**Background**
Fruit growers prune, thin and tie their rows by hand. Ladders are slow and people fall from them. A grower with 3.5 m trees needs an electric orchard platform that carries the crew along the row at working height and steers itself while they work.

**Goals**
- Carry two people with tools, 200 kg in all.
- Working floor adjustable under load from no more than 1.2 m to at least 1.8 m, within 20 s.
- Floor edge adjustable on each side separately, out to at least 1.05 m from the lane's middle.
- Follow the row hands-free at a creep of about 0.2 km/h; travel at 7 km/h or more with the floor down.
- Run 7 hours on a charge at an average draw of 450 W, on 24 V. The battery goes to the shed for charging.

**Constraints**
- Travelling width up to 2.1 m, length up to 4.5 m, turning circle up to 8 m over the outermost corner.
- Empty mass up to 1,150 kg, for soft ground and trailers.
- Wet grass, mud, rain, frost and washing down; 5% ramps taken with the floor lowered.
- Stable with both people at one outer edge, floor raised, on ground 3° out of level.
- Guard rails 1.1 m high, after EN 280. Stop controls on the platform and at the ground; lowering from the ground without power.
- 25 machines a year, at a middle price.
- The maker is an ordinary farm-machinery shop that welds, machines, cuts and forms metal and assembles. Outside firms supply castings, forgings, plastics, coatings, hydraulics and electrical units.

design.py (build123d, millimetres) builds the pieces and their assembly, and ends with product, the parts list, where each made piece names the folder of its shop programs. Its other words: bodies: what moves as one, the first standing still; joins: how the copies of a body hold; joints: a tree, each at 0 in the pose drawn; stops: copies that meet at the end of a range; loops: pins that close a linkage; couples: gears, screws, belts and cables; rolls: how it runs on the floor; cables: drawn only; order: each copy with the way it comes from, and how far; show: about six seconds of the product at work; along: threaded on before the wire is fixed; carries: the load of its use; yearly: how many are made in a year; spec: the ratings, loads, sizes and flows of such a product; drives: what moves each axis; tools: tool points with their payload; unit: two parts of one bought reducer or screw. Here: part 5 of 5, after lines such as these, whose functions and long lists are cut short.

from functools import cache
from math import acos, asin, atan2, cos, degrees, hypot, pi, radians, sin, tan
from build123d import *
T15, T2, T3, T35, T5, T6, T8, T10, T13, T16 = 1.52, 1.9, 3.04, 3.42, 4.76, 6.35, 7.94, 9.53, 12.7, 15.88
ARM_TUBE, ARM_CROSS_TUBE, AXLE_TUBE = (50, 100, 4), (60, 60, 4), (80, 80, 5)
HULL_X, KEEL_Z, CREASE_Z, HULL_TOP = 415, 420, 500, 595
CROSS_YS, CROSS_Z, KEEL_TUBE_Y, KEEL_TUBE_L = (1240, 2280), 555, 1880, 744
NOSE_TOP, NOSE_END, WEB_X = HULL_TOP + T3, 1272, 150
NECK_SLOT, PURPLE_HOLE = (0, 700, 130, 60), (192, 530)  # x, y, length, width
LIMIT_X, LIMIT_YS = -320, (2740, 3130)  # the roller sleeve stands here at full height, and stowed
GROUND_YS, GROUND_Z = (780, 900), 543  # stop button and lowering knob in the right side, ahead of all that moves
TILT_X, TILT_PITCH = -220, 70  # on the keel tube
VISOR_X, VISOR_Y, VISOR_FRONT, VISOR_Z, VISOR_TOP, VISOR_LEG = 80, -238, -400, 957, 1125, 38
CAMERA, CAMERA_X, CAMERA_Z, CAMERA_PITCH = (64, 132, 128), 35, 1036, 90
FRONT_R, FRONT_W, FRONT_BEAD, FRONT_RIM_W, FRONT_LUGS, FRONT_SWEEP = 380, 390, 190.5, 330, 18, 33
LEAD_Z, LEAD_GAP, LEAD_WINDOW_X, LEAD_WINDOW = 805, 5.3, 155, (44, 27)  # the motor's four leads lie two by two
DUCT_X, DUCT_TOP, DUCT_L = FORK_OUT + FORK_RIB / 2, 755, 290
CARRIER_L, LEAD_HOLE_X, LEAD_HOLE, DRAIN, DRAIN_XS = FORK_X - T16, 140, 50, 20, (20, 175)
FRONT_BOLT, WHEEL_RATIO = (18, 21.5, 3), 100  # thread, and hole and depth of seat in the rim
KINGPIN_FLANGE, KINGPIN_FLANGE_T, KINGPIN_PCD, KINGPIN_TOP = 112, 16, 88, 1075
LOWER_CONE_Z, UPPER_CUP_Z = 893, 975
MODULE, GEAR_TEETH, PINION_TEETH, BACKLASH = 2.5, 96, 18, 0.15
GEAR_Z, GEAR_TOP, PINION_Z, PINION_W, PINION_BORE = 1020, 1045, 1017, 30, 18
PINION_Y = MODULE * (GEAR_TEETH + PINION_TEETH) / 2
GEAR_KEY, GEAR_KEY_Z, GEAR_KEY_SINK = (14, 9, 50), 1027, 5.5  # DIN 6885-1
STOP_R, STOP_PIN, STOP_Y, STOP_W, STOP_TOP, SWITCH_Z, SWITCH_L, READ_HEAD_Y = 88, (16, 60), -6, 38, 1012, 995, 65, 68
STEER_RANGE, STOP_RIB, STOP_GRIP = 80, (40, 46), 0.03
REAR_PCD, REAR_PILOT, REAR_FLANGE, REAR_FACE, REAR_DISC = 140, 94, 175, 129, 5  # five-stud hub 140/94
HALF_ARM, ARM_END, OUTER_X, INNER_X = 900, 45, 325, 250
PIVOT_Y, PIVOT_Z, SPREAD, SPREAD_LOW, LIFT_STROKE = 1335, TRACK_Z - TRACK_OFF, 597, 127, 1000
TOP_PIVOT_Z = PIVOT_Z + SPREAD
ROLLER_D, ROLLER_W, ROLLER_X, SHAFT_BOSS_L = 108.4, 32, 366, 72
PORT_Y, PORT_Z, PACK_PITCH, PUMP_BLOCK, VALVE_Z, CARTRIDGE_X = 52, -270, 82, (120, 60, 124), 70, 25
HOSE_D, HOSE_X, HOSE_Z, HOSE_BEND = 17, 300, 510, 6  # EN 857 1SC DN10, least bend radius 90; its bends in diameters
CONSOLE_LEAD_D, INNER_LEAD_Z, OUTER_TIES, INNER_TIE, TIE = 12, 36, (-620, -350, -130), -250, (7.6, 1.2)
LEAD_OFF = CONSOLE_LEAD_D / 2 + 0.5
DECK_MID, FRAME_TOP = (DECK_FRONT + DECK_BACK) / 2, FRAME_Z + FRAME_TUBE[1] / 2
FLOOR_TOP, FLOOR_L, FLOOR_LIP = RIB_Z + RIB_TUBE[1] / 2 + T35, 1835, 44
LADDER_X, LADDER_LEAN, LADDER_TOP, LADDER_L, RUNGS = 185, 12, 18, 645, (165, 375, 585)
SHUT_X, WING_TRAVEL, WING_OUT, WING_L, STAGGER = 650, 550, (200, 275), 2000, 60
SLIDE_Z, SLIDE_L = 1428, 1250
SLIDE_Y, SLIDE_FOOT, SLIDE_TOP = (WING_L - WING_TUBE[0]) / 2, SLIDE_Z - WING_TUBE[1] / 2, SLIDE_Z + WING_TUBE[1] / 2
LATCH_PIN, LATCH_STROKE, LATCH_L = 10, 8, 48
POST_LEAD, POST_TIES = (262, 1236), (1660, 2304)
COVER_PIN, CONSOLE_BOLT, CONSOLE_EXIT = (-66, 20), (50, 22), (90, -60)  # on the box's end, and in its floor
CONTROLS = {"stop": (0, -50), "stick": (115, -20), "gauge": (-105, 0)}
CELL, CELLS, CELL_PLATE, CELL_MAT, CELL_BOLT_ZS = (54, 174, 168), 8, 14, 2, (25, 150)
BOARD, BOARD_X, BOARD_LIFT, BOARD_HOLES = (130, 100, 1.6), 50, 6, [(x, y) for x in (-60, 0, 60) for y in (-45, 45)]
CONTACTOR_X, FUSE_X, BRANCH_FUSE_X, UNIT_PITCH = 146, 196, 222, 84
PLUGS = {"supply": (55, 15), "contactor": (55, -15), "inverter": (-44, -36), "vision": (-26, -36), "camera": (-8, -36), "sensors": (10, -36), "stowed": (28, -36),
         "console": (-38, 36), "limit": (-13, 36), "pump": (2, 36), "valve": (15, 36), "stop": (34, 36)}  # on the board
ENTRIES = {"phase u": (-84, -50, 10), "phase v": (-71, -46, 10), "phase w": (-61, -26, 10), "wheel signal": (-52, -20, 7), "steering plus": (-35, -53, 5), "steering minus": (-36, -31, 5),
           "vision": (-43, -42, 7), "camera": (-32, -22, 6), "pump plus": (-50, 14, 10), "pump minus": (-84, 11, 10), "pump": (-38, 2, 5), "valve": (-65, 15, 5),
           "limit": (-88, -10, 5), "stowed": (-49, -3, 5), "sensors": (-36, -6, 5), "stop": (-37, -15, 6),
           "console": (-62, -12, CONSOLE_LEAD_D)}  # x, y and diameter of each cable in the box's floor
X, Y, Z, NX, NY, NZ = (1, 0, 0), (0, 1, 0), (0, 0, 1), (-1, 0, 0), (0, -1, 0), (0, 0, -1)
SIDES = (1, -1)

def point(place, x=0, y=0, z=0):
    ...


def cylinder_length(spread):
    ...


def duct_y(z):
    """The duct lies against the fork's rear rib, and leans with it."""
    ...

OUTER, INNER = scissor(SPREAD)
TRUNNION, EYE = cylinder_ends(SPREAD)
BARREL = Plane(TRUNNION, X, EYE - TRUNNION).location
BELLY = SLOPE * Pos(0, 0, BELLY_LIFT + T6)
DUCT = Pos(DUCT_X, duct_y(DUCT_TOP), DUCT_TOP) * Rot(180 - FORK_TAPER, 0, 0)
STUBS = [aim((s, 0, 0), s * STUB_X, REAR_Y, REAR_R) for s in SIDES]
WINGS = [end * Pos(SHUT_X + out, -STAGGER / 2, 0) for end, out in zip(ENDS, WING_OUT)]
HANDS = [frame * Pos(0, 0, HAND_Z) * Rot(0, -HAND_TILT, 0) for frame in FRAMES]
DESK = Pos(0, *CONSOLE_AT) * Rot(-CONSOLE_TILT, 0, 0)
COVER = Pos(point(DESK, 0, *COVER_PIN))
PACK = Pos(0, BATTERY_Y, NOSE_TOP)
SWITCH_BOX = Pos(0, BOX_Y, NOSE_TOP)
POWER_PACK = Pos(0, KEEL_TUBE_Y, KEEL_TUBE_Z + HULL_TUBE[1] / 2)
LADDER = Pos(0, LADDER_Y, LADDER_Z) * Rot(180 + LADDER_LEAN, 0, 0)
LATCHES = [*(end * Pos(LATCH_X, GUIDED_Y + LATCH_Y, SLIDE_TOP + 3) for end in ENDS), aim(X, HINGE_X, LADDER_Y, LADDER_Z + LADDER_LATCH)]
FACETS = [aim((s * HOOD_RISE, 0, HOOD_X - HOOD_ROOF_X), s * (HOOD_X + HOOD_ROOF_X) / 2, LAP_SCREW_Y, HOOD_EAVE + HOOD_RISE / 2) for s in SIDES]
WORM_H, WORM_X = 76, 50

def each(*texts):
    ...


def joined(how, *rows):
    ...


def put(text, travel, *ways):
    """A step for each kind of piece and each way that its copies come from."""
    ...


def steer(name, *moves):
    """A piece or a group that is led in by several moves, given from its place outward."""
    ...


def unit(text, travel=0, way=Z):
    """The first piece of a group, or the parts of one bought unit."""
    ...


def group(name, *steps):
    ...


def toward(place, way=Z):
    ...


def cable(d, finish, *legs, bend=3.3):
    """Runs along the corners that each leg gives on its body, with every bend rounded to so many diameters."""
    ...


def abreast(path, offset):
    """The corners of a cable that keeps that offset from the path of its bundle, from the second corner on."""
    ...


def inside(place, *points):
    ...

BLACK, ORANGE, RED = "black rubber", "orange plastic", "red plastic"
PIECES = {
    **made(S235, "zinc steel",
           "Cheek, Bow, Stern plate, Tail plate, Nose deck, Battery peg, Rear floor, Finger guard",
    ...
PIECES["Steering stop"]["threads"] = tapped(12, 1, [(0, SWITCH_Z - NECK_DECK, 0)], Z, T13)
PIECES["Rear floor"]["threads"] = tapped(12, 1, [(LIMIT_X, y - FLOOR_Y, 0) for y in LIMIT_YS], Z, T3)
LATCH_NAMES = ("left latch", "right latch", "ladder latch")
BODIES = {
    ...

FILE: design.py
    "inner arms": each("Scissor arm 3-4, Arm cap 1-2, Inner cross tube 1-3, Trunnion plate 1-2, Bush boss 5-6, Bush 9-12, Shaft boss 3-4, Shaft set screw 3-4, Centre boss 1-2",
                       "Centre pin 1-2, Cradle pin 1-2, Keeper bolt 1-4, Keeper bolt 7-10, Roller shaft 2, Long sleeve 1-2, End washer 3-4, End screw 3-4, Shim pack 5-6, Inner arm tie"),
    **{f"roller {k}": [f"Roller-{k}"] for k in range(1, 5)},
    "barrel": each("Cylinder barrel"),
    "rod": each("Cylinder rod"),
    "deck": each("Left top track, Right top track, Track cap 1-2, Packer 1-2, Track backer 1-2, Deck cross tube 1-3, Bearer 1-2, Spine, Floor rib 1-5, Front beam, Beam cap 1-2, Rear beam, Socket 1-4",
                 "Pivot plate 3-4, Pivot shaft 2, Upper pivot sleeve 1-2, Shim pack 3-4, Pivot shim 3-4, Pivot screw 3-4, Track screw 9-16, Guide plate 1-2, Centre guide 1-4",
                 "Joist rest 1-10, Roller lug 1-4, Load roller 1-4, Roller nut 1-4, Roller yoke 1-4, Side roller 1-8, Latch plate 1-2, Latch body 1-3, Latch nut 1-3",
                 "Guide bolt 1-4, Guide nut 1-4, Clamp screw 1-2, Clamp nut 1-2, Post tie 1-2, Centre floor, Floor screw 1-10, Tool case",
                 "Ladder lug 1-2, Hinge plate 1-2, Ladder bolt 1-2, Ladder washer 1-2, Ladder nut 1-2, Front post 1-2, Post crush tube 1-2, Post bolt 1-2, Post nut 1-2, Grab bar, Bar plug 1-2",
                 "Name plate, Tool tray, Console bracket 1-2, Console tub, Console wall 1-2, Console lid, Console gasket, Lid screw 9-12, Hand rest, Console bolt 1-2, Console nut 1-2",
                 "Cover nut 1-2, Cover spacer 1-2, Friction washer 1-4, Cover washer 1-2, Cover spring 1-2, Cover bolt 1-2, Stop button 1, Joystick, Battery gauge, Console gland, Panel nut 1-4, Terminal strip, Terminal screw 1-2"),
    **{body: [f"{name}-{side * count + k + 1}" for name, count in (
        ("Latch tube", 1), ("Slide tube", 1), ("Inner beam", 1), ("Floor strip", 1), ("Sleeve nut", 2),
        ("Edge beam", 1), ("Joist", 5), ("Wing floor", 1), ("Wing screw", 10), ("Wing stop screw", 1), ("Wing stop nut", 1), ("Upright", 2), ("Knee bar", 2), ("Brace", 2),
        ("Stanchion", 2), ("Tie bar", 2), ("Stanchion cap", 2), ("Rail lug", 4), ("Prop bolt", 2), ("Prop nut", 2), ("Rail sleeve", 2), ("Pinch nut", 2), ("Pinch bolt", 2),
        ("Rail crush tube", 2), ("Rail pivot bolt", 2), ("Rail pivot nut", 2), ("Rail insert", 2), ("Side rail", 1), ("Rail bolt", 2), ("Rail nut", 2)) for k in range(count)]
       for side, body in enumerate(("left wing", "right wing"))},
    "cover": each("Cover skin, Cover side 1-2"),
    "ladder": each("Ladder stile 1-2, Ladder rung 1-3, Ladder foot 1-2"),
    **{body: [f"Latch pin-{k}"] for k, body in enumerate(LATCH_NAMES, 1)},
}

HULL_SIDES, TRACKS, TOP_TRACKS = "Left hull side, Right hull side", "Left track, Right track", "Left top track, Right top track"
NECK_HEADS = "Neck head, Right neck head"
JOINS = [
    # MAG fillet welds, all before the zinc bath
    *joined("weld",
            (HULL_SIDES, "Cheek 1-2, Hull cross tube 1, Hull cross tube 2, Keel tube, Bulkhead 1, Bulkhead 2, Stern plate, Nose deck, Hanger 1-2, Track stiffener 1-2"),
            ("Left hull side", "Left track"), ("Right hull side", "Right track"), (TRACKS, "Track nose 1-2, Rest pad 1-4"), ("Bow", "Cheek 1-2, Nose web 1-2"),
            ("Hull cross tube 1", "Nose web 1-2"), ("Nose deck", "Bow, Cheek 1-2, Nose web 1-2, Battery peg 1-2, Neck prop 1-2, Neck slope 1-2"),
            ("Bulkhead 1-2", "Axle beam, Rear floor"), ("Bulkhead 2", "Prop socket 1-2"), ("Axle beam", "Axle flange 1-2"),
            ("Axle web 1-2", "Axle beam, Bulkhead 1, Bulkhead 2"), (HULL_SIDES, "Axle web 1-2"),
            ("Guard leg 1-2", "Keel tube, Guard bar"), ("Hanger 1-2", "Hanger bar 1, Hanger bar 2"), ("Hanger bar 1", "Step loop"),
            ("Neck slope 1-2", "Neck prop 1-2, Foot gusset 1-2, Belly plate"), (NECK_HEADS, "Neck slope 1-2, Knee gusset 1-2, Neck plate, Snout, Finger guard, Hood tab 1-2"),
            ("Neck plate", "Snout, Steering stop 1-2, Stop rib 1-2"), ("Steering stop 1-2", "Stop rib 1-2"), ("Snout", "Finger guard, Camera arm nut 1-2"),
            ("Nose deck", "Box nut 1-4"), ("Stern plate", "Tail nut 1-4"), ("Socket 3-4", "Clamp nut 1-2"), ("Latch tube 1-2", "Wing stop nut 1-2"),
            ("Fork top", "Fork side, Fork rib 1-2, Fork arch, Rear arch, Fork liner, Crown nut 1-4"), ("Fork side", "Fork rib 1-2, Fork foot, Fork arch, Rear arch, Fork liner"),
            ("Fork arch, Rear arch", "Fork liner"), ("Fork rib 1-2", "Fork foot"), ("Fork rib 1", "Lead duct"), ("Carrier tube", "Carrier plate, Carrier ring"),
            ("Scissor arm 1-2", "Outer cross tube 1, Outer cross tube 2, Bridge tube, Bush boss 1-2, Bush boss 3-4, Shaft boss 1-2"),
            ("Scissor arm 3-4", "Inner cross tube 1, Inner cross tube 2, Inner cross tube 3, Bush boss 5-6, Shaft boss 3-4, Centre boss 1-2, Arm cap 1-2"),
            ("Bridge tube, Outer cross tube 2", "Eye plate 1, Eye plate 2"), ("Inner cross tube 2-3", "Trunnion plate 1, Trunnion plate 2"),
            (TOP_TRACKS, "Track cap 1-2, Packer 1-2, Track backer 1-2"), ("Deck cross tube 1", "Packer 1-2"), ("Deck cross tube 2-3", "Track backer 1, Track backer 2"),
            ("Ladder stile 1-2", "Ladder foot 1-2"), ("Front post 1-2", "Post crush tube 1-2"), ("Deck cross tube 1-3", "Bearer 1, Bearer 2, Spine"), ("Spine", "Floor rib 1-5, Guide plate 1-2"),
            ("Bearer 1-2", "Front beam, Rear beam, Joist rest 1-10, Roller lug 1-4"), ("Front beam", "Beam cap 1-2, Socket 1-4, Guide plate 1, Roller yoke 1-2"),
            ("Rear beam", "Guide plate 2, Ladder lug 1-2, Hinge plate 1-2, Roller yoke 3-4"), ("Deck cross tube 3", "Ladder lug 1-2"), ("Guide plate 1-2", "Latch plate 1-2"),
            ("Ladder rung 1-3", "Ladder stile 1, Ladder stile 2"), ("Edge beam 1-2", "Latch tube 1-2, Slide tube 1-2, Floor strip 1-2"),
            *((f"{name} 1-2", "Joist 1-10") for name in ("Edge beam", "Floor strip", "Inner beam")), ("Latch tube 1, Slide tube 1, Latch tube 2, Slide tube 2", "Upright 1-4"),
            ("Upright 1-4", "Knee bar 1-4, Brace 1-4, Tie bar 1-4, Rail lug 1-8"), ("Knee bar 1-4", "Brace 1-4"), ("Stanchion 1-4", "Knee bar 1-4, Tie bar 1-4, Stanchion cap 1-4"),
            ("Rail sleeve 1-4", "Pinch nut 1-4, Rail crush tube 1-4"), ("Side rail 1-2", "Rail insert 1-4"), ("Front post 1-2", "Grab bar, Name plate, Tool tray"), ("Grab bar", "Console bracket 1-2")),
    # TIG welds in stainless, pickled and passivated
    *joined("weld",
            ("Hood", "Hood slope, Hood back, Hood lap 1-2"), ("Hood slope", "Hood back"), ("Hood nose", "Hood front"), ("Camera arm", "Camera back"),
            ("Pointer leg", "Pointer foot, Pointer arm"), ("Pointer arm", "Pointer stub"), ("Pointer mast", "Pointer finger, Mast collar, Mast nut"), ("Camera back", "Visor nut 1-4"), ("Cover skin", "Cover side 1-2"),
            ("Console tub", "Console wall 1-2, Cover nut 1-2"), ("Console wall 1", "Hand rest"), ("Battery tub", "Battery wall 1-2"), ("Switch tub", "Switch wall 1-2")),
    *joined("press",
            ("Bush boss 1-6", "Bush 1-12"), ("Rear hub 1-2", "Inner hub cup 1-2, Outer hub cup 1-2, Hub seal 1-2, Dust cap 1-2"),
            ("Kingpin housing", "Kingpin cup 1-2, Lower kingpin seal, Upper kingpin seal"), ("Steering gear", "Stop pin"), ("Grab bar", "Bar plug 1-2"), ("Kingpin", "Cable bush 1-2"),
            ("Lead duct", "Cable bush 3-4"), ("Rear arch", "Arch grommet"), ("Carrier tube", "Lead seal")),
    *joined("tie", ("Scissor arm 1", "Outer arm tie 1-3"), ("Scissor arm 3", "Inner arm tie"), ("Front post 1", "Post tie 1-2")),
    # The plug is latched by its sprung contacts
    *joined("press", ("Battery socket", "Battery plug")),
    *joined("glue", ("Steering gear", "Encoder ring"), ("Battery tub", "Battery grip 1-2"), *((f"{name} lid", f"{name} gasket") for name in ("Battery", "Switch", "Console"))),
    # The battery stands on two pegs and lifts out for charging; it is counted to the chassis
    *joined("rests", ("Nose deck", "Battery tub"), ("Centre floor", "Tool case")),
]

ROLLERS = [point(frame, s * (ROLLER_X + ROLLER_W / 2), HALF_ARM) for frame in (OUTER, INNER) for s in SIDES]
RAM = cylinder_length(SPREAD)
LIFT_RANGE = [round(cylinder_length(spread) - RAM, 1) for spread in (SPREAD_LOW, SPREAD_LOW + LIFT_STROKE)]
COVER_RANGE, LADDER_UP = [-152, 110.7], 180 - LADDER_LEAN


def hinge(name, parent, body, at, axis=X, **more):
    return {"name": name, "type": "hinge", "on": parent, "moves": body, "at": at, "axis": axis, **more}


# A side deck is pushed by hand with its latch lifted, and latches every 25 mm. The ladder folds up and is latched across the way in
# The side rails are set for tilt on their prop bolts and for reach on their inserts, and then bolted fast; they have no joints
JOINTS = [
    hinge("steering", "chassis", "fork", (0, 0, UPPER_CUP_Z), Z, range=[-STEER_RANGE, STEER_RANGE]),
    hinge("pinion", "chassis", "pinion", (0, PINION_Y, PINION_Z), Z),
    hinge("front wheel", "fork", "front wheel", (0, 0, FRONT_R)),
    hinge("rotor", "fork", "rotor", (0, 0, FRONT_R)),
    hinge("left wheel", "chassis", "left wheel", point(STUBS[0], z=REAR_FACE)),
    hinge("right wheel", "chassis", "right wheel", point(STUBS[1], z=REAR_FACE)),
    hinge("lower pivot", "chassis", "outer arms", (0, PIVOT_Y, PIVOT_Z)),
    hinge("centre pivot", "outer arms", "inner arms", point(OUTER)),
    hinge("upper pivot", "inner arms", "deck", (0, PIVOT_Y, TOP_PIVOT_Z)),
    *(hinge(f"roller {k + 1}", ("outer arms", "inner arms")[k // 2], f"roller {k + 1}", at) for k, at in enumerate(ROLLERS)),
    hinge("trunnion", "inner arms", "barrel", tuple(TRUNNION)),
    {"name": "lift", "type": "slide", "on": "barrel", "moves": "rod", "at": tuple(TRUNNION), "axis": toward(BARREL), "range": LIFT_RANGE},
    *({"name": body, "type": "slide", "on": "deck", "moves": body, "at": point(wing, 0, -SLIDE_Y, SLIDE_Z), "axis": toward(wing, X), "range": [-out, WING_TRAVEL - out],
       "after": {LATCH_NAMES[k]: LATCH_STROKE}, "holds_by": [f"Latch pin-{k + 1}", f"Latch tube-{k + 1}"]} for k, (body, wing, out) in enumerate(zip(("left wing", "right wing"), WINGS, WING_OUT))),
    hinge("cover", "deck", "cover", point(COVER), range=COVER_RANGE, holds_by=["Friction washer-1", "Cover side-1"]),
    hinge("ladder", "deck", "ladder", point(LADDER), range=[0, LADDER_UP], after={LATCH_NAMES[2]: LATCH_STROKE}, holds_by=["Ladder washer-1", "Ladder foot-1"]),
    *({"name": body, "type": "slide", "on": "deck", "moves": body, "at": point(place, z=LATCH_L / 2), "axis": toward(place), "range": [0, LATCH_STROKE], "holds_by": "hand"}
      for body, place in zip(LATCH_NAMES, LATCHES)),
]


def in_box(*points):
    return inside(SWITCH_BOX, *points)


def plug_of(name):
    return BOARD_X + PLUGS[name][0], PLUGS[name][1], 26


def arch(start, height, end):
    """Up from a terminal in the switch box, across, and down to another or out through the floor."""
    return in_box(start, (*start[:2], height), (*end[:2], height), end)


def leaving(name, finish, start, height, depth, *way, legs=()):
    """A cable from a terminal in the switch box, out through its entry in the floor, and on along the chassis."""
    x, y, d = ENTRIES[name]
    return cable(d, finish, ("chassis", *arch(start, height, (x, y, depth)), *way), *legs)


def up_the_neck(x, end):
    return [point(BELLY, x, 680, 10), point(BELLY, x, end, 10)]


FORK_WAY = [(0, 0, KINGPIN_TOP), (0, 0, LEAD_Z), (112, 65, LEAD_Z), (170, duct_y(LEAD_Z), LEAD_Z), (DUCT_X, duct_y(LEAD_Z), LEAD_Z), (DUCT_X, duct_y(FRONT_R), FRONT_R),
            (LEAD_HOLE_X, duct_y(FRONT_R), FRONT_R), (LEAD_HOLE_X, 68, FRONT_R)]


def to_the_wheel(name, finish, terminal, height, lane, bore):
    """Under the nose deck, up the neck, and down through the kingpin, where it twists; then inside the fork's crown,
    down the duct behind its leg, and through the seal in the carrier to the motor."""
    crest, offset = 1110 - bore[1], Vector(*(LEAD_GAP * v / abs(v) for v in bore)).rotate(Axis.Z, 34)
    return leaving(name, finish, terminal, height, -45, (ENTRIES[name][0], 950, 553), (lane, 850, 553), *up_the_neck(lane, 55), (lane, 264, crest), (bore[0], 90, crest), (*bore, crest),
                   legs=[("fork", *abreast(FORK_WAY, offset))])


LOW_Z, UNDER_ARM, INSIDE_ARM = 505 - NOSE_TOP, -ARM_TUBE[1] / 2 - LEAD_OFF, INNER_X - ARM_TUBE[0] / 2 - LEAD_OFF
# Supply: the battery gives 25.6 V and 160 Ah through its protection, its 200 A fuse, its plug, the isolator and the 160 A fuse.
# Both poles are insulated from the frame. The charger stands apart, and takes the place of the plug.
# Drive rail, 24 V 160 A, behind the main contactor: inverter (25 mm2), pump relay and motor (50 A, 25 mm2), steering driver (30 A fuse, 4 mm2).
# Control rail, 24 V 5 A, behind the board's fuse: CAN units, sensors and coils. The board makes its own 5 V.
# Wheel motor: three phases from the inverter; its brake and encoder by the inverter's signal cable. The brake closes without power.
# Steering motor, angle encoder and both limit switches: steering driver. The worm holds the angle without power.
# Pump relay, lowering valve, contactor coil: outputs of the board. The switches for full height and for stowed: inputs of the board.
# Camera (with its lamp), vision computer, joystick, battery gauge, tilt sensor and pressure sensor: CAN, with a TVS array at each of the board's five bus sockets.
# Unless the deck is stowed, the wheel is held to 0.7 m/s, and travel and lifting stop beyond 3 degrees of tilt.
# Lifting and travel also stop above 1.2 times the rated load, which the pressure in the cylinder tells.
# The stop buttons on the console and on the hull lie in series, on two channels: one in the feed of all three coils, one in their return.
# Either channel cuts the drive rail, and the board won't start while the two disagree.
CABLES = [
    # Inside the battery
    cable(10, RED, ("chassis", *inside(PACK, (203, -62, 186), (240, -20, 182), (270, -20, 182)))),
    cable(10, BLACK, ("chassis", *inside(PACK, (-189, -62, 181), (-135, -10, 183), (-100, -10, 183)))),
    cable(10, BLACK, ("chassis", *inside(PACK, (100, -4, 183), (270, -4, 182)))),
    # Battery plug, isolator, fuse, contactor, inverter
    cable(10, RED, ("chassis", point(PACK, 284, 66, 191), point(PACK, 284, 112, 191), *in_box((345, -35, 117), (244, -35, 117)))),
    cable(10, BLACK, ("chassis", point(PACK, 284, 66, 173), point(PACK, 284, 112, 173), *in_box((345, -35, 99), (240, -35, 99), (200, -52, 99), (-225, -52, 115), (-225, -30, 63)))),
    cable(10, RED, ("chassis", *in_box((205, -6, 120), (205, 28, 120), (205, 28, 38)))),
    cable(10, RED, ("chassis", *arch((192, -20, 38), 103, (126, -20, 70)))),
    cable(10, RED, ("chassis", *arch((158, 0, 70), 135, (-205, 0, 63)))),
    # Control board
    cable(4, RED, ("chassis", *arch((203, 4, 38), 94, plug_of("supply")))),
    cable(4, BLACK, ("chassis", *arch((-215, 30, 63), 118, plug_of("supply")))),
    cable(4, BLACK, ("chassis", *in_box((123, -15, 55), (105, -15, 55), plug_of("contactor")))),
    cable(5, BLACK, ("chassis", *arch((-110, -36, 63), 93, plug_of("inverter")))),
    leaving("stop", BLACK, plug_of("stop"), 75, LOW_Z - 15, (-85, GROUND_YS[0], 490), (-280, GROUND_YS[0], 490), (-330, GROUND_YS[0], GROUND_Z), (42 - HULL_X, GROUND_YS[0], GROUND_Z)),
    # Wheel motor
    to_the_wheel("phase u", ORANGE, (-155, -26, 63), 97, -29, (-6, -5)),
    to_the_wheel("phase v", ORANGE, (-155, -14, 63), 111, -18, (6, -5)),
    to_the_wheel("phase w", ORANGE, (-155, -2, 63), 115, -7, (-6, 6)),
    to_the_wheel("wheel signal", BLACK, (-120, 10, 63), 100, 3, (6, 6)),
    cable(3, BLACK, ("fork", (139, 58, 356), (139, 58, 340), (139, 30, 340))),
    cable(3, BLACK, ("fork", (159, 60, FRONT_R), (186, 60, FRONT_R), (186, 22, FRONT_R), (174, 22, FRONT_R))),
    # Steering and vision
    cable(5, RED, ("chassis", *arch((160, -8, 70), 97, (BRANCH_FUSE_X, -4, 30)))),
    leaving("steering plus", RED, (BRANCH_FUSE_X, -22, 30), 99, -45, (-35, 1000, 553), (53, 850, 553), *up_the_neck(53, 305)),
    leaving("steering minus", BLACK, (-175, 34, 63), 110, -53, (-36, 1000, 545), (61, 850, 545), *up_the_neck(61, 305)),
    leaving("vision", BLACK, plug_of("vision"), 135, -58, (-43, 900, 540), (-55, 830, 545), *up_the_neck(-55, 305)),
    cable(5, BLACK, ("chassis", *inside(BELLY, (-75, 280, 42), (-75, 280, 64), (75, 280, 64), (75, 280, 36)))),
    cable(8, BLACK, ("chassis", (WORM_X, 367, 976), (WORM_X, 430, 976), *inside(BELLY, (WORM_X, 215, 90), (WORM_X, 215, 36)))),
    cable(5, BLACK, ("chassis", (8, READ_HEAD_Y, 965), (108, READ_HEAD_Y, 965), (108, 300, 965), *inside(BELLY, (100, 205, 80), (100, 205, 36)))),
    cable(4, BLACK, ("chassis", (STOP_R, 60, SWITCH_Z), (STOP_R, 70, SWITCH_Z), (112, 95, SWITCH_Z), (112, 340, SWITCH_Z), *inside(BELLY, (100, 230, 90), (100, 230, 36)))),
    cable(4, BLACK, ("chassis", (-STOP_R, 60, SWITCH_Z), (-STOP_R, 400, SWITCH_Z), *inside(BELLY, (75, 230, 110), (75, 230, 36)))),

    leaving("camera", "purple plastic", plug_of("camera"), 135, -108, (-30, 1000, 490), (*PURPLE_HOLE, 490), (*PURPLE_HOLE, 730), (186, 215, 958), (180, -10, 958),
            (180, -150, 975), (CAMERA_X, -200, CAMERA_Z - 15), (CAMERA_X, VISOR_Y - T3, CAMERA_Z - 15)),
    cable(5, BLACK, ("chassis", (CAMERA_X, -286, 958), (CAMERA_X, -286, 905), (0, -286, 875), (-CAMERA_X, -286, 905), (-CAMERA_X, -286, 958))),
    # Lift
    leaving("pump plus", RED, (140, 22, 70), 126, LOW_Z, (-50, 1450, 505), (-10, 1620, 615), (-10, 1700, 615)),
    leaving("pump minus", BLACK, (-190, 14, 63), 135, LOW_Z, (-84, 1480, 505), (-30, 1600, 525), (-30, 1670, 525)),
    leaving("pump", BLACK, plug_of("pump"), 91, LOW_Z, (-38, 1450, 505), (12, 1620, 615), (12, 1700, 615)),
    leaving("valve", BLACK, plug_of("valve"), 129, LOW_Z - 12, (-65, 1400, 493), (-91, 1500, 488), (-91, 1750, 555), (-91, 1862, 555)),
    leaving("limit", BLACK, plug_of("limit"), 52, LOW_Z - 12, (-88, 1330, 493), (LIMIT_X, 1500, 500), (LIMIT_X, LIMIT_YS[0], 500), (LIMIT_X, LIMIT_YS[0], PIVOT_Z - 24 - SWITCH_L)),
    leaving("stowed", BLACK, plug_of("stowed"), 88, LOW_Z - 32, (-49, 1330, 473), (-310, 1540, 494), (-310, 2700, 494), (-230, 2880, 470), (-230, 3060, 470), (LIMIT_X, LIMIT_YS[1], 470),
            (LIMIT_X, LIMIT_YS[1], PIVOT_Z - 24 - SWITCH_L)),
    leaving("sensors", BLACK, plug_of("sensors"), 85, LOW_Z - 40, (-36, 1300, 465), (TILT_X, 1380, 465), (TILT_X, 1700, 500), point(POWER_PACK, TILT_X, -22, 15)),
    cable(5, BLACK, ("chassis", *inside(POWER_PACK, (TILT_X, 22, 15), (TILT_X, 45, 15), (-80, 45, 15), (-80, 45, 140), (-80, 0, 165), (-CARTRIDGE_X - 10.5, 0, 165)))),
    cable(7, BLACK, ("chassis", (42 - HULL_X, GROUND_YS[1], GROUND_Z), (-290, GROUND_YS[1], GROUND_Z), (-290, 1150, 512), (-290, 1330, 512), point(POWER_PACK, -290, -200, VALVE_Z),
                     *inside(POWER_PACK, (-290, 0, VALVE_Z), (-132, 0, VALVE_Z))), bend=10),  # Bowden cable from the release knob to the lowering valve
    cable(HOSE_D, BLACK, ("chassis", point(POWER_PACK, 74, 0, 40), point(POWER_PACK, HOSE_X, 0, 40), (HOSE_X, CROSS_YS[1], HOSE_Z)),
          ("barrel", *inside(BARREL, (HOSE_X, PORT_Y, PORT_Z), (20, PORT_Y, PORT_Z))), bend=HOSE_BEND),  # hydraulic hose, 3/8 inch, free from the cross tube on
    # Console: tied under the outer arm and inside the inner one, away from the tracks and from where the arms pass each other.
    # It comes up straight toward the lower pivot, and hangs in a free loop under the centre pivot and before the upper one
    leaving("console", BLACK, plug_of("console"), 100, LOW_Z - 50, (-62, 1405, 455), (OUTER_X, 1405, 455), legs=[
          ("outer arms", *inside(OUTER, (OUTER_X, -HALF_ARM, UNDER_ARM), (OUTER_X, -115, UNDER_ARM), (OUTER_X, -33, -94))),
          ("inner arms", *inside(INNER, (INSIDE_ARM, 33, -94), (INSIDE_ARM, -90, -65), (INSIDE_ARM, -220, INNER_LEAD_Z), (INSIDE_ARM, -780, INNER_LEAD_Z), (204, -880, 50))),
          ("deck", (206, 1190, 1290), (212, 1190, 1390), (225, 1224, 1480), (*POST_LEAD, 1640), (*POST_LEAD, 2344), (235, 1190, 2444),
           *inside(DESK, (*CONSOLE_EXIT, -90), (*CONSOLE_EXIT, 85), (45, 40, 85), (45, 40, 28)))]),
    cable(5, BLACK, ("deck", *inside(DESK, (*CONTROLS["stop"], 78), (*CONTROLS["stop"], 15), (0, 25, 15)))),
    cable(5, BLACK, ("deck", *inside(DESK, (*CONTROLS["stick"], 78), (*CONTROLS["stick"], 15), (90, 40, 15), (55, 40, 15)))),
    cable(5, BLACK, ("deck", *inside(DESK, (*CONTROLS["gauge"], 78), (*CONTROLS["gauge"], 15), (-85, 40, 15), (-55, 40, 15)))),
]

OUT, IN, ENDWISE = (X, NX), (NX, X), (Y, NY)
# Screws in tapped holes and weld nuts are set with threadlocker, all others have lock nuts. Weld nuts are re-tapped after the zinc bath
# The rail bolts serve as cross pins, and their lock nuts are only run up. The cover's bolts go a quarter turn past touching their springs
ORDER = sum([
    # The chassis is welded on a jig and dipped as one
    unit("Left hull side"), put("Hull cross tube 1-2, Keel tube, Bulkhead 1-2", 120, NX), put("Axle beam", 120, NZ), put("Prop socket 1-2", 60, NY), put("Right hull side", 250, NX),
    put("Axle web 1-2", 280, Z),
    put("Track stiffener 1-2", 60, *IN), put("Nose web 1-2", 120, Z), put("Cheek 1-2, Bow", 300, NY), put("Stern plate", 50, Y), put("Tail nut 1-4", 30, NY), put("Axle flange 1-2", 50, *OUT),
    put("Guard leg 1-2, Guard bar", 80, NZ), put("Hanger 1-2", 80, NZ), put("Hanger bar 2, Hanger bar 1", 80, Y), put("Step loop", 50, NZ),
    group("nose deck", unit("Nose deck"), put("Box nut 1-4", 30, NZ)), put("@nose deck", 150, Z),
    put("Rear floor, Battery peg 1-2, Left track, Right track, Track nose 1-2, Rest pad 1-4", 150, Z),
    put("Neck prop 1-2, Neck slope 1-2", 200, Z), put(f"{NECK_HEADS}, Neck plate", 320, NY), put("Snout", 80, Z), put("Foot gusset 1-2, Knee gusset 1-2", 60, *OUT),
    put("Camera arm nut 1-2", 20, Y), put("Belly plate, Steering stop 1-2, Stop rib 1-2, Finger guard, Hood tab 1-2", 100, Z),

    # Rear axle
    *(group(f"hub {k}", unit(f"Rear hub {k}"), put(f"Outer hub cup {k}", 70, out), put(f"Inner hub cup {k}, Inner hub cone {k}, Hub seal {k}", 60, back)) for k, out, back in zip((1, 2), OUT, IN)),
    put("Stub axle 1-2, Stub bolt 1-8", 50, *OUT), put("@hub 1", 150, X), put("@hub 2", 150, NX), put("Outer hub cone 1-2, Hub locknut 1-2, Dust cap 1-2", 60, *OUT),
    *(step for first, out in zip((1, 3), OUT) for step in (
        unit(f"Rear rim {first}, Rear tyre {first}", 300, out), put(f"Twin spacer {first // 2 + 1}", 150, out), unit(f"Rear rim {first + 1}, Rear tyre {first + 1}", 300, out))),
    put("Rear wheel bolt 1-10", 280, *OUT),

    # Steering
    put("Grommet", 20, Z), put("Stop button 2, Release knob", 60, NX), *(steer(nut, (110, 0, 0), (0, 0, -250)) for nut in each("Panel nut 6-7")),
    group("housing", unit("Kingpin housing"), put("Kingpin cup 1", 50, NZ), put("Kingpin cup 2", 50, Z), put("Kingpin cone 1, Lower kingpin seal", 50, NZ)),
    put("@housing", 140, NZ), put("Housing bolt 1-4", 60, NZ), put("Encoder head", 60, Z), put("Limit switch 1-2, Switch nut 1-2", 60, Y),
    unit("Steering gearmotor, Steering output shaft", 100), put("Gearmotor bolt 1-4", 60, NZ),
    put("Steering driver, Vision computer, Module screw 1-4", 60, toward(BELLY)),
    group("fork", unit("Fork top"), put("Crown nut 1-4, Fork side, Fork liner", 60, NZ), put("Fork rib 1-2, Fork foot", 60, X), put("Fork arch", 60, NY), put("Rear arch, Lead duct, Arch grommet", 60, Y),
          put("Fork pad, Crown bolt 1-4, Kingpin", 40, Z), put("Kingpin bolt 1-6", 80, NZ), put("Cable bush 1-4", 30, NZ, Z, toward(DUCT, NZ), toward(DUCT)), put("Liner cover, Liner screw 1-3", 30, NZ)),
    put("@fork", 260, NZ), put("Kingpin cone 2", 120, Z), steer("Gear key-1", (GEAR_KEY_SINK + 0.5, 0, 0), (0, 0, 80)), put("Upper kingpin seal", 100, Z),
    group("gear", unit("Steering gear"), put("Stop pin, Encoder ring", 70, NZ)), put("@gear", 100, Z), put("Kingpin locknut", 40, Z),
    put("Pinion key", 20, X), put("Steering pinion, Pinion washer, Pinion screw", 50, Z),

    # Front wheel
    group("carrier", unit("Carrier tube"), put("Carrier plate", 40, X), put("Carrier ring", 40, NX),
          unit("Reducer spindle, Reducer hub, Reducer cone 1-2, Reducer cup 1-2, Reducer seal, Planet gear 1-3, Traction motor housing, Traction stator, Traction rotor, "
               "Motor bearing 1-2, Traction brake, Traction encoder", 220, NX),
          put("Spindle screw 1-4", 240, X), put("Lead seal", 30, Y), unit("Front rim, Front tyre", 400, NX), put("Front wheel bolt 1-6", 150, NX)),
    put("@carrier", 500, NZ), put("Carrier washer 1-4, Carrier bolt 1-4", 60, X),

    # Switch box and battery
    group("switch box", unit("Switch tub"), put("Switch wall 1-2", 40, *ENDWISE), put("Mounting plate", 160, Z)), put("@switch box", 100, Z), put("Box screw 1-4, Floor grommet", 160, Z), put("Lead grommet", 20, X),
    put("Inverter, Main contactor, Main fuse, Steering fuse, Unit screw 1-10, Board spacer 1-6, Control board, Board screw 1-6", 160, Z),
    group("switch lid", unit("Switch lid"), put("Switch gasket, Isolator", 50, NZ), put("Panel nut 5", 50, Z)), put("@switch lid", 60, Z), put("Lid screw 5-8", 30, *ENDWISE),
    group("battery", unit("Battery tub"), put("Battery wall 1-2", 40, *ENDWISE), put("Battery socket", 40, X), put("Socket screw 1-2", 40, NX),
          put("Cell plate 1-2", 280, Z), put("Cell screw 1-8", 30, *ENDWISE), put("Cell mat", 280, Z), *(put(f"Cell {k + 1}", 280, Z) for k in range(CELLS)),
          put("Cell bar 1-2, Cell bar screw 1-4, Busbar 1-7, Battery management unit, Cell fuse", 120, Z), put("Battery grip 1-2", 40, *OUT),
          group("battery lid", unit("Battery lid"), put("Battery gasket", 40, NZ)), put("@battery lid", 50, Z), put("Lid screw 1-4", 30, *ENDWISE)),
    put("@battery", 200, Z), put("Battery plug", 40, Y),

    # Hydraulics and scissor
    group("power pack", unit("Pump block"), put("Lowering valve", 40, NX), put("Flow valve", 40, Z), put("Pump motor, Pump screw 1-4", 200, NY), put("Oil tank, Pump screw 5-8", 280, Y)),
    put("@power pack", 250, Z), put("Pump bolt 1-2", 100, NZ), put("Tilt sensor, Sensor screw 1-2", 60, Z),
    group("outer arms", unit("Scissor arm 1"), put("Outer cross tube 1-2, Scissor arm 2", 60, NX), put("Bridge tube, Eye plate 1-2", 120, toward(OUTER)),
          put("Bush boss 1-2, Bush boss 3-4, Shaft boss 1-2", 90, *OUT), put("Bush 1-8", 40, *OUT * 4)),
    group("inner arms", unit("Scissor arm 3"), put("Inner cross tube 1-3, Scissor arm 4", 60, NX), put("Trunnion plate 1-2", 120, toward(INNER)), put("Arm cap 1-2", 40, toward(INNER, NY)),
          put("Bush boss 5-6, Shaft boss 3-4", 90, *OUT), put("Centre boss 1-2", 100, *IN), put("Bush 9-12", 40, *OUT * 2)),
    group("scissor", [{"put": ["@outer arms"]}], put("@inner arms", 2000, toward(INNER, NY)), put("Shim pack 5-6", 120, NZ), put("Centre pin 1-2, Keeper bolt 1-4", 160, *IN),
          put("Roller shaft 1-2", 820, X), put("Shaft set screw 1-4", 60, toward(OUTER), toward(INNER)), put("Short sleeve 1-2, Long sleeve 1-2", 140, *OUT),
          put("Roller 1-4, End washer 1-4, End screw 1-4", 50, *OUT * 2), put("Pivot shaft 1-2", 850, X), put("Lower pivot sleeve 1-2, Upper pivot sleeve 1-2", 140, *OUT),
          put("Shim pack 1-4, Pivot plate 1-4", 40, *OUT * 2)),
    put("@scissor", 2200, Y), *(steer(f"Pivot shim-{k}", (0, 350, 0), (-s * 90, 0, 0), (0, 0, -400)) for k, s in zip((1, 2), SIDES)), put("Track screw 1-8, Pivot screw 1-2", 40, *OUT),
    put("Pressure sensor", 40, Z), put("Limit switch 3-4, Switch nut 3-4", 250, NZ), put("Tail plate, Tail screw 1-4", 40, Y), put("Service prop 1-2", 250, Z), put("Service bolt 1-2", 80, *OUT),
    unit("Cylinder barrel, Cylinder rod", 1000, toward(BARREL)), put("Cradle pin 1-2, Keeper bolt 7-10", 50, *OUT), put("Centre pin 3, Keeper bolt 5-6", 155, X),

    # Centre deck and side decks
    group("deck", unit("Bearer 1"), put("Deck cross tube 1-3, Bearer 2", 60, NX), put("Packer 1-2, Track backer 1-2, Left top track, Right top track", 60, NZ), put("Track cap 1-2", 40, NY),
          put("Spine, Floor rib 1-5, Joist rest 1-10", 60, Z), put("Guide plate 1-2, Latch plate 1-2, Ladder lug 1-2, Roller lug 1-4", 180, Z), put("Front beam, Socket 1-4", 60, NY),
          put("Beam cap 1-2, Clamp nut 1-2", 40, *OUT), put("Rear beam, Hinge plate 1-2", 60, Y), put("Roller yoke 1-4", 80, Z), put("Clamp screw 1-2", 40, *OUT),
          put("Centre guide 1-4", 180, NZ), put("Guide bolt 1-4", 60, *OUT), put("Guide nut 1-4", 30, *IN), put("Load roller 1-4, Side roller 1-8", 50, Z), put("Roller nut 1-4", 25, *ENDWISE)),
    put("@deck", 2200, NY), *(steer(f"Pivot shim-{k}", (0, 350, 0), (-s * 50, 0, 0), (0, 0, 400)) for k, s in zip((3, 4), SIDES)), put("Track screw 9-16, Pivot screw 3-4", 40, *OUT),
    *(group(f"wing {k + 1}", unit(f"Edge beam {k + 1}"), put(f"Floor strip {k + 1}", 30, Z),
            put(f"Latch tube {k + 1}, Slide tube {k + 1}, Joist {5 * k + 1}-{5 * k + 5}, Inner beam {k + 1}, Wing stop nut {k + 1}", 60, IN[k]),
            put(f"Upright {2 * k + 1}-{2 * k + 2}", 60, Z), put(", ".join(f"{name} {2 * k + 1}-{2 * k + 2}" for name in ("Knee bar", "Brace", "Tie bar", "Stanchion", "Stanchion cap")), 60, OUT[k]),
            put(f"Rail lug {4 * k + 1}-{4 * k + 4}", 100, Z), put(f"Wing floor {k + 1}, Wing screw {10 * k + 1}-{10 * k + 10}", 40, Z)) for k in range(2)),
    put("@wing 1", 1100, X), put("@wing 2", 1100, NX), put("Wing stop screw 1-2", 30, Z), put("Centre floor, Floor screw 1-10", 60, Z),
    *(group(name, unit(f"Latch body {k}, Latch pin {k}"), put(f"Latch nut {k}", 60, toward(place, NZ))) + put(f"@{name}", 60, toward(place)) for k, (name, place) in enumerate(zip(LATCH_NAMES, LATCHES), 1)),
    *(group(f"sleeve {k + 1}", unit(f"Rail sleeve {k + 1}"), put(f"Rail crush tube {k + 1}", 50, Y), put(f"Pinch nut {k + 1}", 30, toward(hand, NZ)),
            put(f"Prop bolt {k + 1}", 120, Z), put(f"Sleeve nut {k + 1}, Prop nut {k + 1}", 80, NZ)) + put(f"@sleeve {k + 1}", 80, Z) for k, hand in enumerate(HANDS)),
    put("Rail pivot bolt 1-4", 80, *ENDWISE), put("Rail pivot nut 1-4", 30, NY, Y),
    *(group(f"rail {k + 1}", unit(f"Side rail {k + 1}"), put(f"Rail insert {2 * k + 1}-{2 * k + 2}", 60, Z)) + put(f"@rail {k + 1}", 280, toward(HANDS[2 * k], X)) for k in range(2)),
    put("Rail bolt 1-4", 70, *ENDWISE), put("Rail nut 1-4", 30, NY, Y), put("Pinch bolt 1-4", 40, *(toward(hand, NZ) for hand in HANDS[::2])),
    group("ladder", unit("Ladder stile 1"), put("Ladder rung 1-3, Ladder stile 2", 60, NX), put("Ladder foot 1-2", 30, *OUT)), put("@ladder", 100, Y),
    put("Ladder washer 1-2", 60, Y), put("Ladder bolt 1-2", 50, *OUT), put("Ladder nut 1-2", 30, *IN),

    # Front rail and console
    group("front rail", unit("Grab bar"), put("Console bracket 1-2", 300, *OUT), put("Front post 1-2", 60, NZ), put("Post crush tube 1-2", 60, *OUT), put("Name plate, Tool tray", 120, Y), put("Bar plug 1-2", 40, *OUT)),
    put("@front rail", 220, Z), put("Post bolt 1-2", 90, *OUT), put("Post nut 1-2", 30, *IN),
    group("console", unit("Console tub"), put("Cover nut 1-2", 30, *IN), put("Console wall 1-2", 40, toward(DESK, Y), toward(DESK, NY)), put("Hand rest", 40, toward(DESK, Y)),
          put("Terminal strip", 130, toward(DESK)), put("Terminal screw 1-2, Console gland", 40, toward(DESK, NZ)), put("Panel nut 4", 130, toward(DESK))),
    put("@console", 150, toward(DESK)), put("Console bolt 1-2", 40, *OUT), put("Console nut 1-2", 30, *IN),
    group("controls", unit("Console lid"), put("Console gasket", 40, toward(DESK, NZ)), put("Stop button 1, Joystick, Battery gauge", 60, toward(DESK)), put("Panel nut 1-3", 60, toward(DESK, NZ))),
    put("@controls", 80, toward(DESK)), put("Lid screw 9-12", 90, toward(DESK, Y), toward(DESK, NY)),
    group("cover", unit("Cover skin"), put("Cover side 1-2", 40, *OUT)), put("@cover", 300, NY),
    put("Cover spacer 1-2, Friction washer 1, Friction washer 3", 250, Z), put("Friction washer 2", 30, X), put("Friction washer 4", 30, NX), put("Cover washer 1-2, Cover spring 1-2, Cover bolt 1-2", 100, *OUT),

    # Camera, hood and pointer
    group("camera", unit("Camera back"), put("Camera arm", 40, Y), put("Visor nut 1-4", 20, *IN), put("Camera, Camera lamp", 60, NY), put("Camera screw 1-4", 40, Y), put("Visor", 180, Z), put("Visor screw 1-4", 30, *OUT)),
    put("@camera", 60, NY), put("Camera arm bolt 1-2", 30, NY),
    group("pointer foot", unit("Pointer foot"), put("Pointer leg, Pointer arm, Pointer stub", 40, Z)), put("@pointer foot", 60, Z), put("Pointer screw 1-2", 40, Z),
    group("hood", unit("Hood"), put("Hood slope, Hood back", 60, Y), put("Hood lap 1-2", 60, NY)), put("@hood", 250, Z),
    group("hood nose", unit("Hood nose"), put("Hood front", 40, NY)), put("@hood nose", 300, Z),
    put("Hood screw 1-3", 30, X), put("Hood screw 5-7", 30, NX), put("Hood screw 4", 30, toward(FACETS[0])), put("Hood screw 8", 30, toward(FACETS[1])),
    group("pointer", unit("Pointer mast"), put("Pointer finger", 40, Z), put("Mast collar", 20, NZ), put("Mast nut", 20, NY)), put("@pointer", 110, Z), put("Mast bolt", 30, NY), put("Tool case", 60, Z),
    [{"put": each("Outer arm tie 1-3, Inner arm tie, Post tie 1-2"), "in_place": "tied"}],
], [])

product = {
    "name": "Electric orchard pruning platform",
    "yearly": 25,
    "pieces": PIECES,
    "bodies": BODIES,
    "joins": JOINS,
    "joints": JOINTS,
    "loops": [
        {"between": ["rod", "outer arms"], "at": tuple(EYE), "axis": X},
        {"between": ["deck", "roller 1"], "type": "slot", "at": ROLLERS[0], "axis": X, "along": Y},
        {"between": ["chassis", "roller 3"], "type": "slot", "at": ROLLERS[2], "axis": X, "along": Y}],
    "couples": [
        {"follows": "pinion", "drive": "steering", "ratio": -GEAR_TEETH / PINION_TEETH, "between": ["Steering pinion-1", "Steering gear-1"]},
        {"follows": "rotor", "drive": "front wheel", "ratio": -WHEEL_RATIO, "between": ["Traction rotor-1", "Reducer hub-1"], "unit": True}],
    "stops": [
        *({"joint": body, "at": at, "between": pair} for k, (body, out) in enumerate(zip(("left wing", "right wing"), WING_OUT)) for at, pair in (
            (-out, [f"Upright-{2 * k + 1}", f"Centre guide-{2 * k + 1}"]), (WING_TRAVEL - out, [f"Wing stop screw-{k + 1}", f"Centre guide-{2 * k + 2}"]))),
        *({"joint": body, "at": at, "between": [f"Latch pin-{k}", f"Latch body-{k}"]} for k, body in enumerate(LATCH_NAMES, 1) for at in (0, LATCH_STROKE)),
        *({"joint": "ladder", "at": at, "between": ["Ladder foot-1", "Rear beam-1"]} for at in (0, LADDER_UP)),
        {"joint": "cover", "at": COVER_RANGE[0], "between": ["Cover side-1", "Grab bar-1"]}, {"joint": "cover", "at": COVER_RANGE[1], "between": ["Cover skin-1", "Tool tray-1"]}],
    "rolls": {"along": NY, "wheels": [["front wheel", "Front tyre-1"], ["left wheel", "Rear tyre-1"], ["right wheel", "Rear tyre-3"]], "driven_by": "front wheel"},
    # Wheel: 6.4 N m up to 3000 rpm (4.3 km/h), twice that on the inverter's 250 A, and constant power up to 5600 rpm; 100:1, 87%
    # Steering: 0.8 N m at 3000 rpm, 150:1 and 96:18, 50%
    # Lift: 63 mm bore, 6.5 l/min up and 6 down; the rated load takes 38 bar, and the relief valve opens at 45. Its check valve stands as the brake
    "drives": [
        {"joint": "front wheel", "by": ["Traction stator-1", "Traction rotor-1"], "rated": 555, "peak": 1100, "speed": 335, "brake": True},
        {"joint": "steering", "by": ["Steering gearmotor-1", "Steering output shaft-1"], "rated": 320, "peak": 500, "speed": 22},
        {"joint": "lift", "by": ["Cylinder barrel-1", "Cylinder rod-1"], "rated": 14000, "peak": 14000, "speed": 35, "brake": True}],
    "tools": [{"on": "Centre floor-1", "at": (0, DECK_MID, FLOOR_TOP), "payload_kg": 200}],
    "cables": CABLES,
    "order": ORDER,
    "carries": [{"on": [floor], "newtons": 2000} for floor in ("Centre floor-1", "Wing floor-1")],
    "show": [
        {"move": dict.fromkeys(LATCH_NAMES, LATCH_STROKE), "seconds": 0.2},
        {"move": {"ladder": LADDER_UP, "left wing": WING_TRAVEL - WING_OUT[0], "right wing": WING_TRAVEL - WING_OUT[1]}, "seconds": 1},
        {"move": dict.fromkeys(LATCH_NAMES, 0), "seconds": 0.2},
        {"move": {"lift": LIFT_RANGE[1]}, "seconds": 1.2},
        {"move": {"front wheel": 200}, "seconds": 1.5},
        {"move": {"lift": LIFT_RANGE[0]}, "seconds": 1.5},
        {"move": dict.fromkeys(LATCH_NAMES[:2], LATCH_STROKE), "seconds": 0.2},
        {"move": {"left wing": -WING_OUT[0], "right wing": -WING_OUT[1]}, "seconds": 0.8},
        {"move": dict.fromkeys(LATCH_NAMES[:2], 0), "seconds": 0.2},
        {"move": {"steering": 60}, "seconds": 0.8},
        {"move": {"steering": -30}, "seconds": 0.8}],
    "spec": {"size": [4010, None, None], "grams": 960000, "volts": 24, "watts": 450, "run_hours": 7},
}
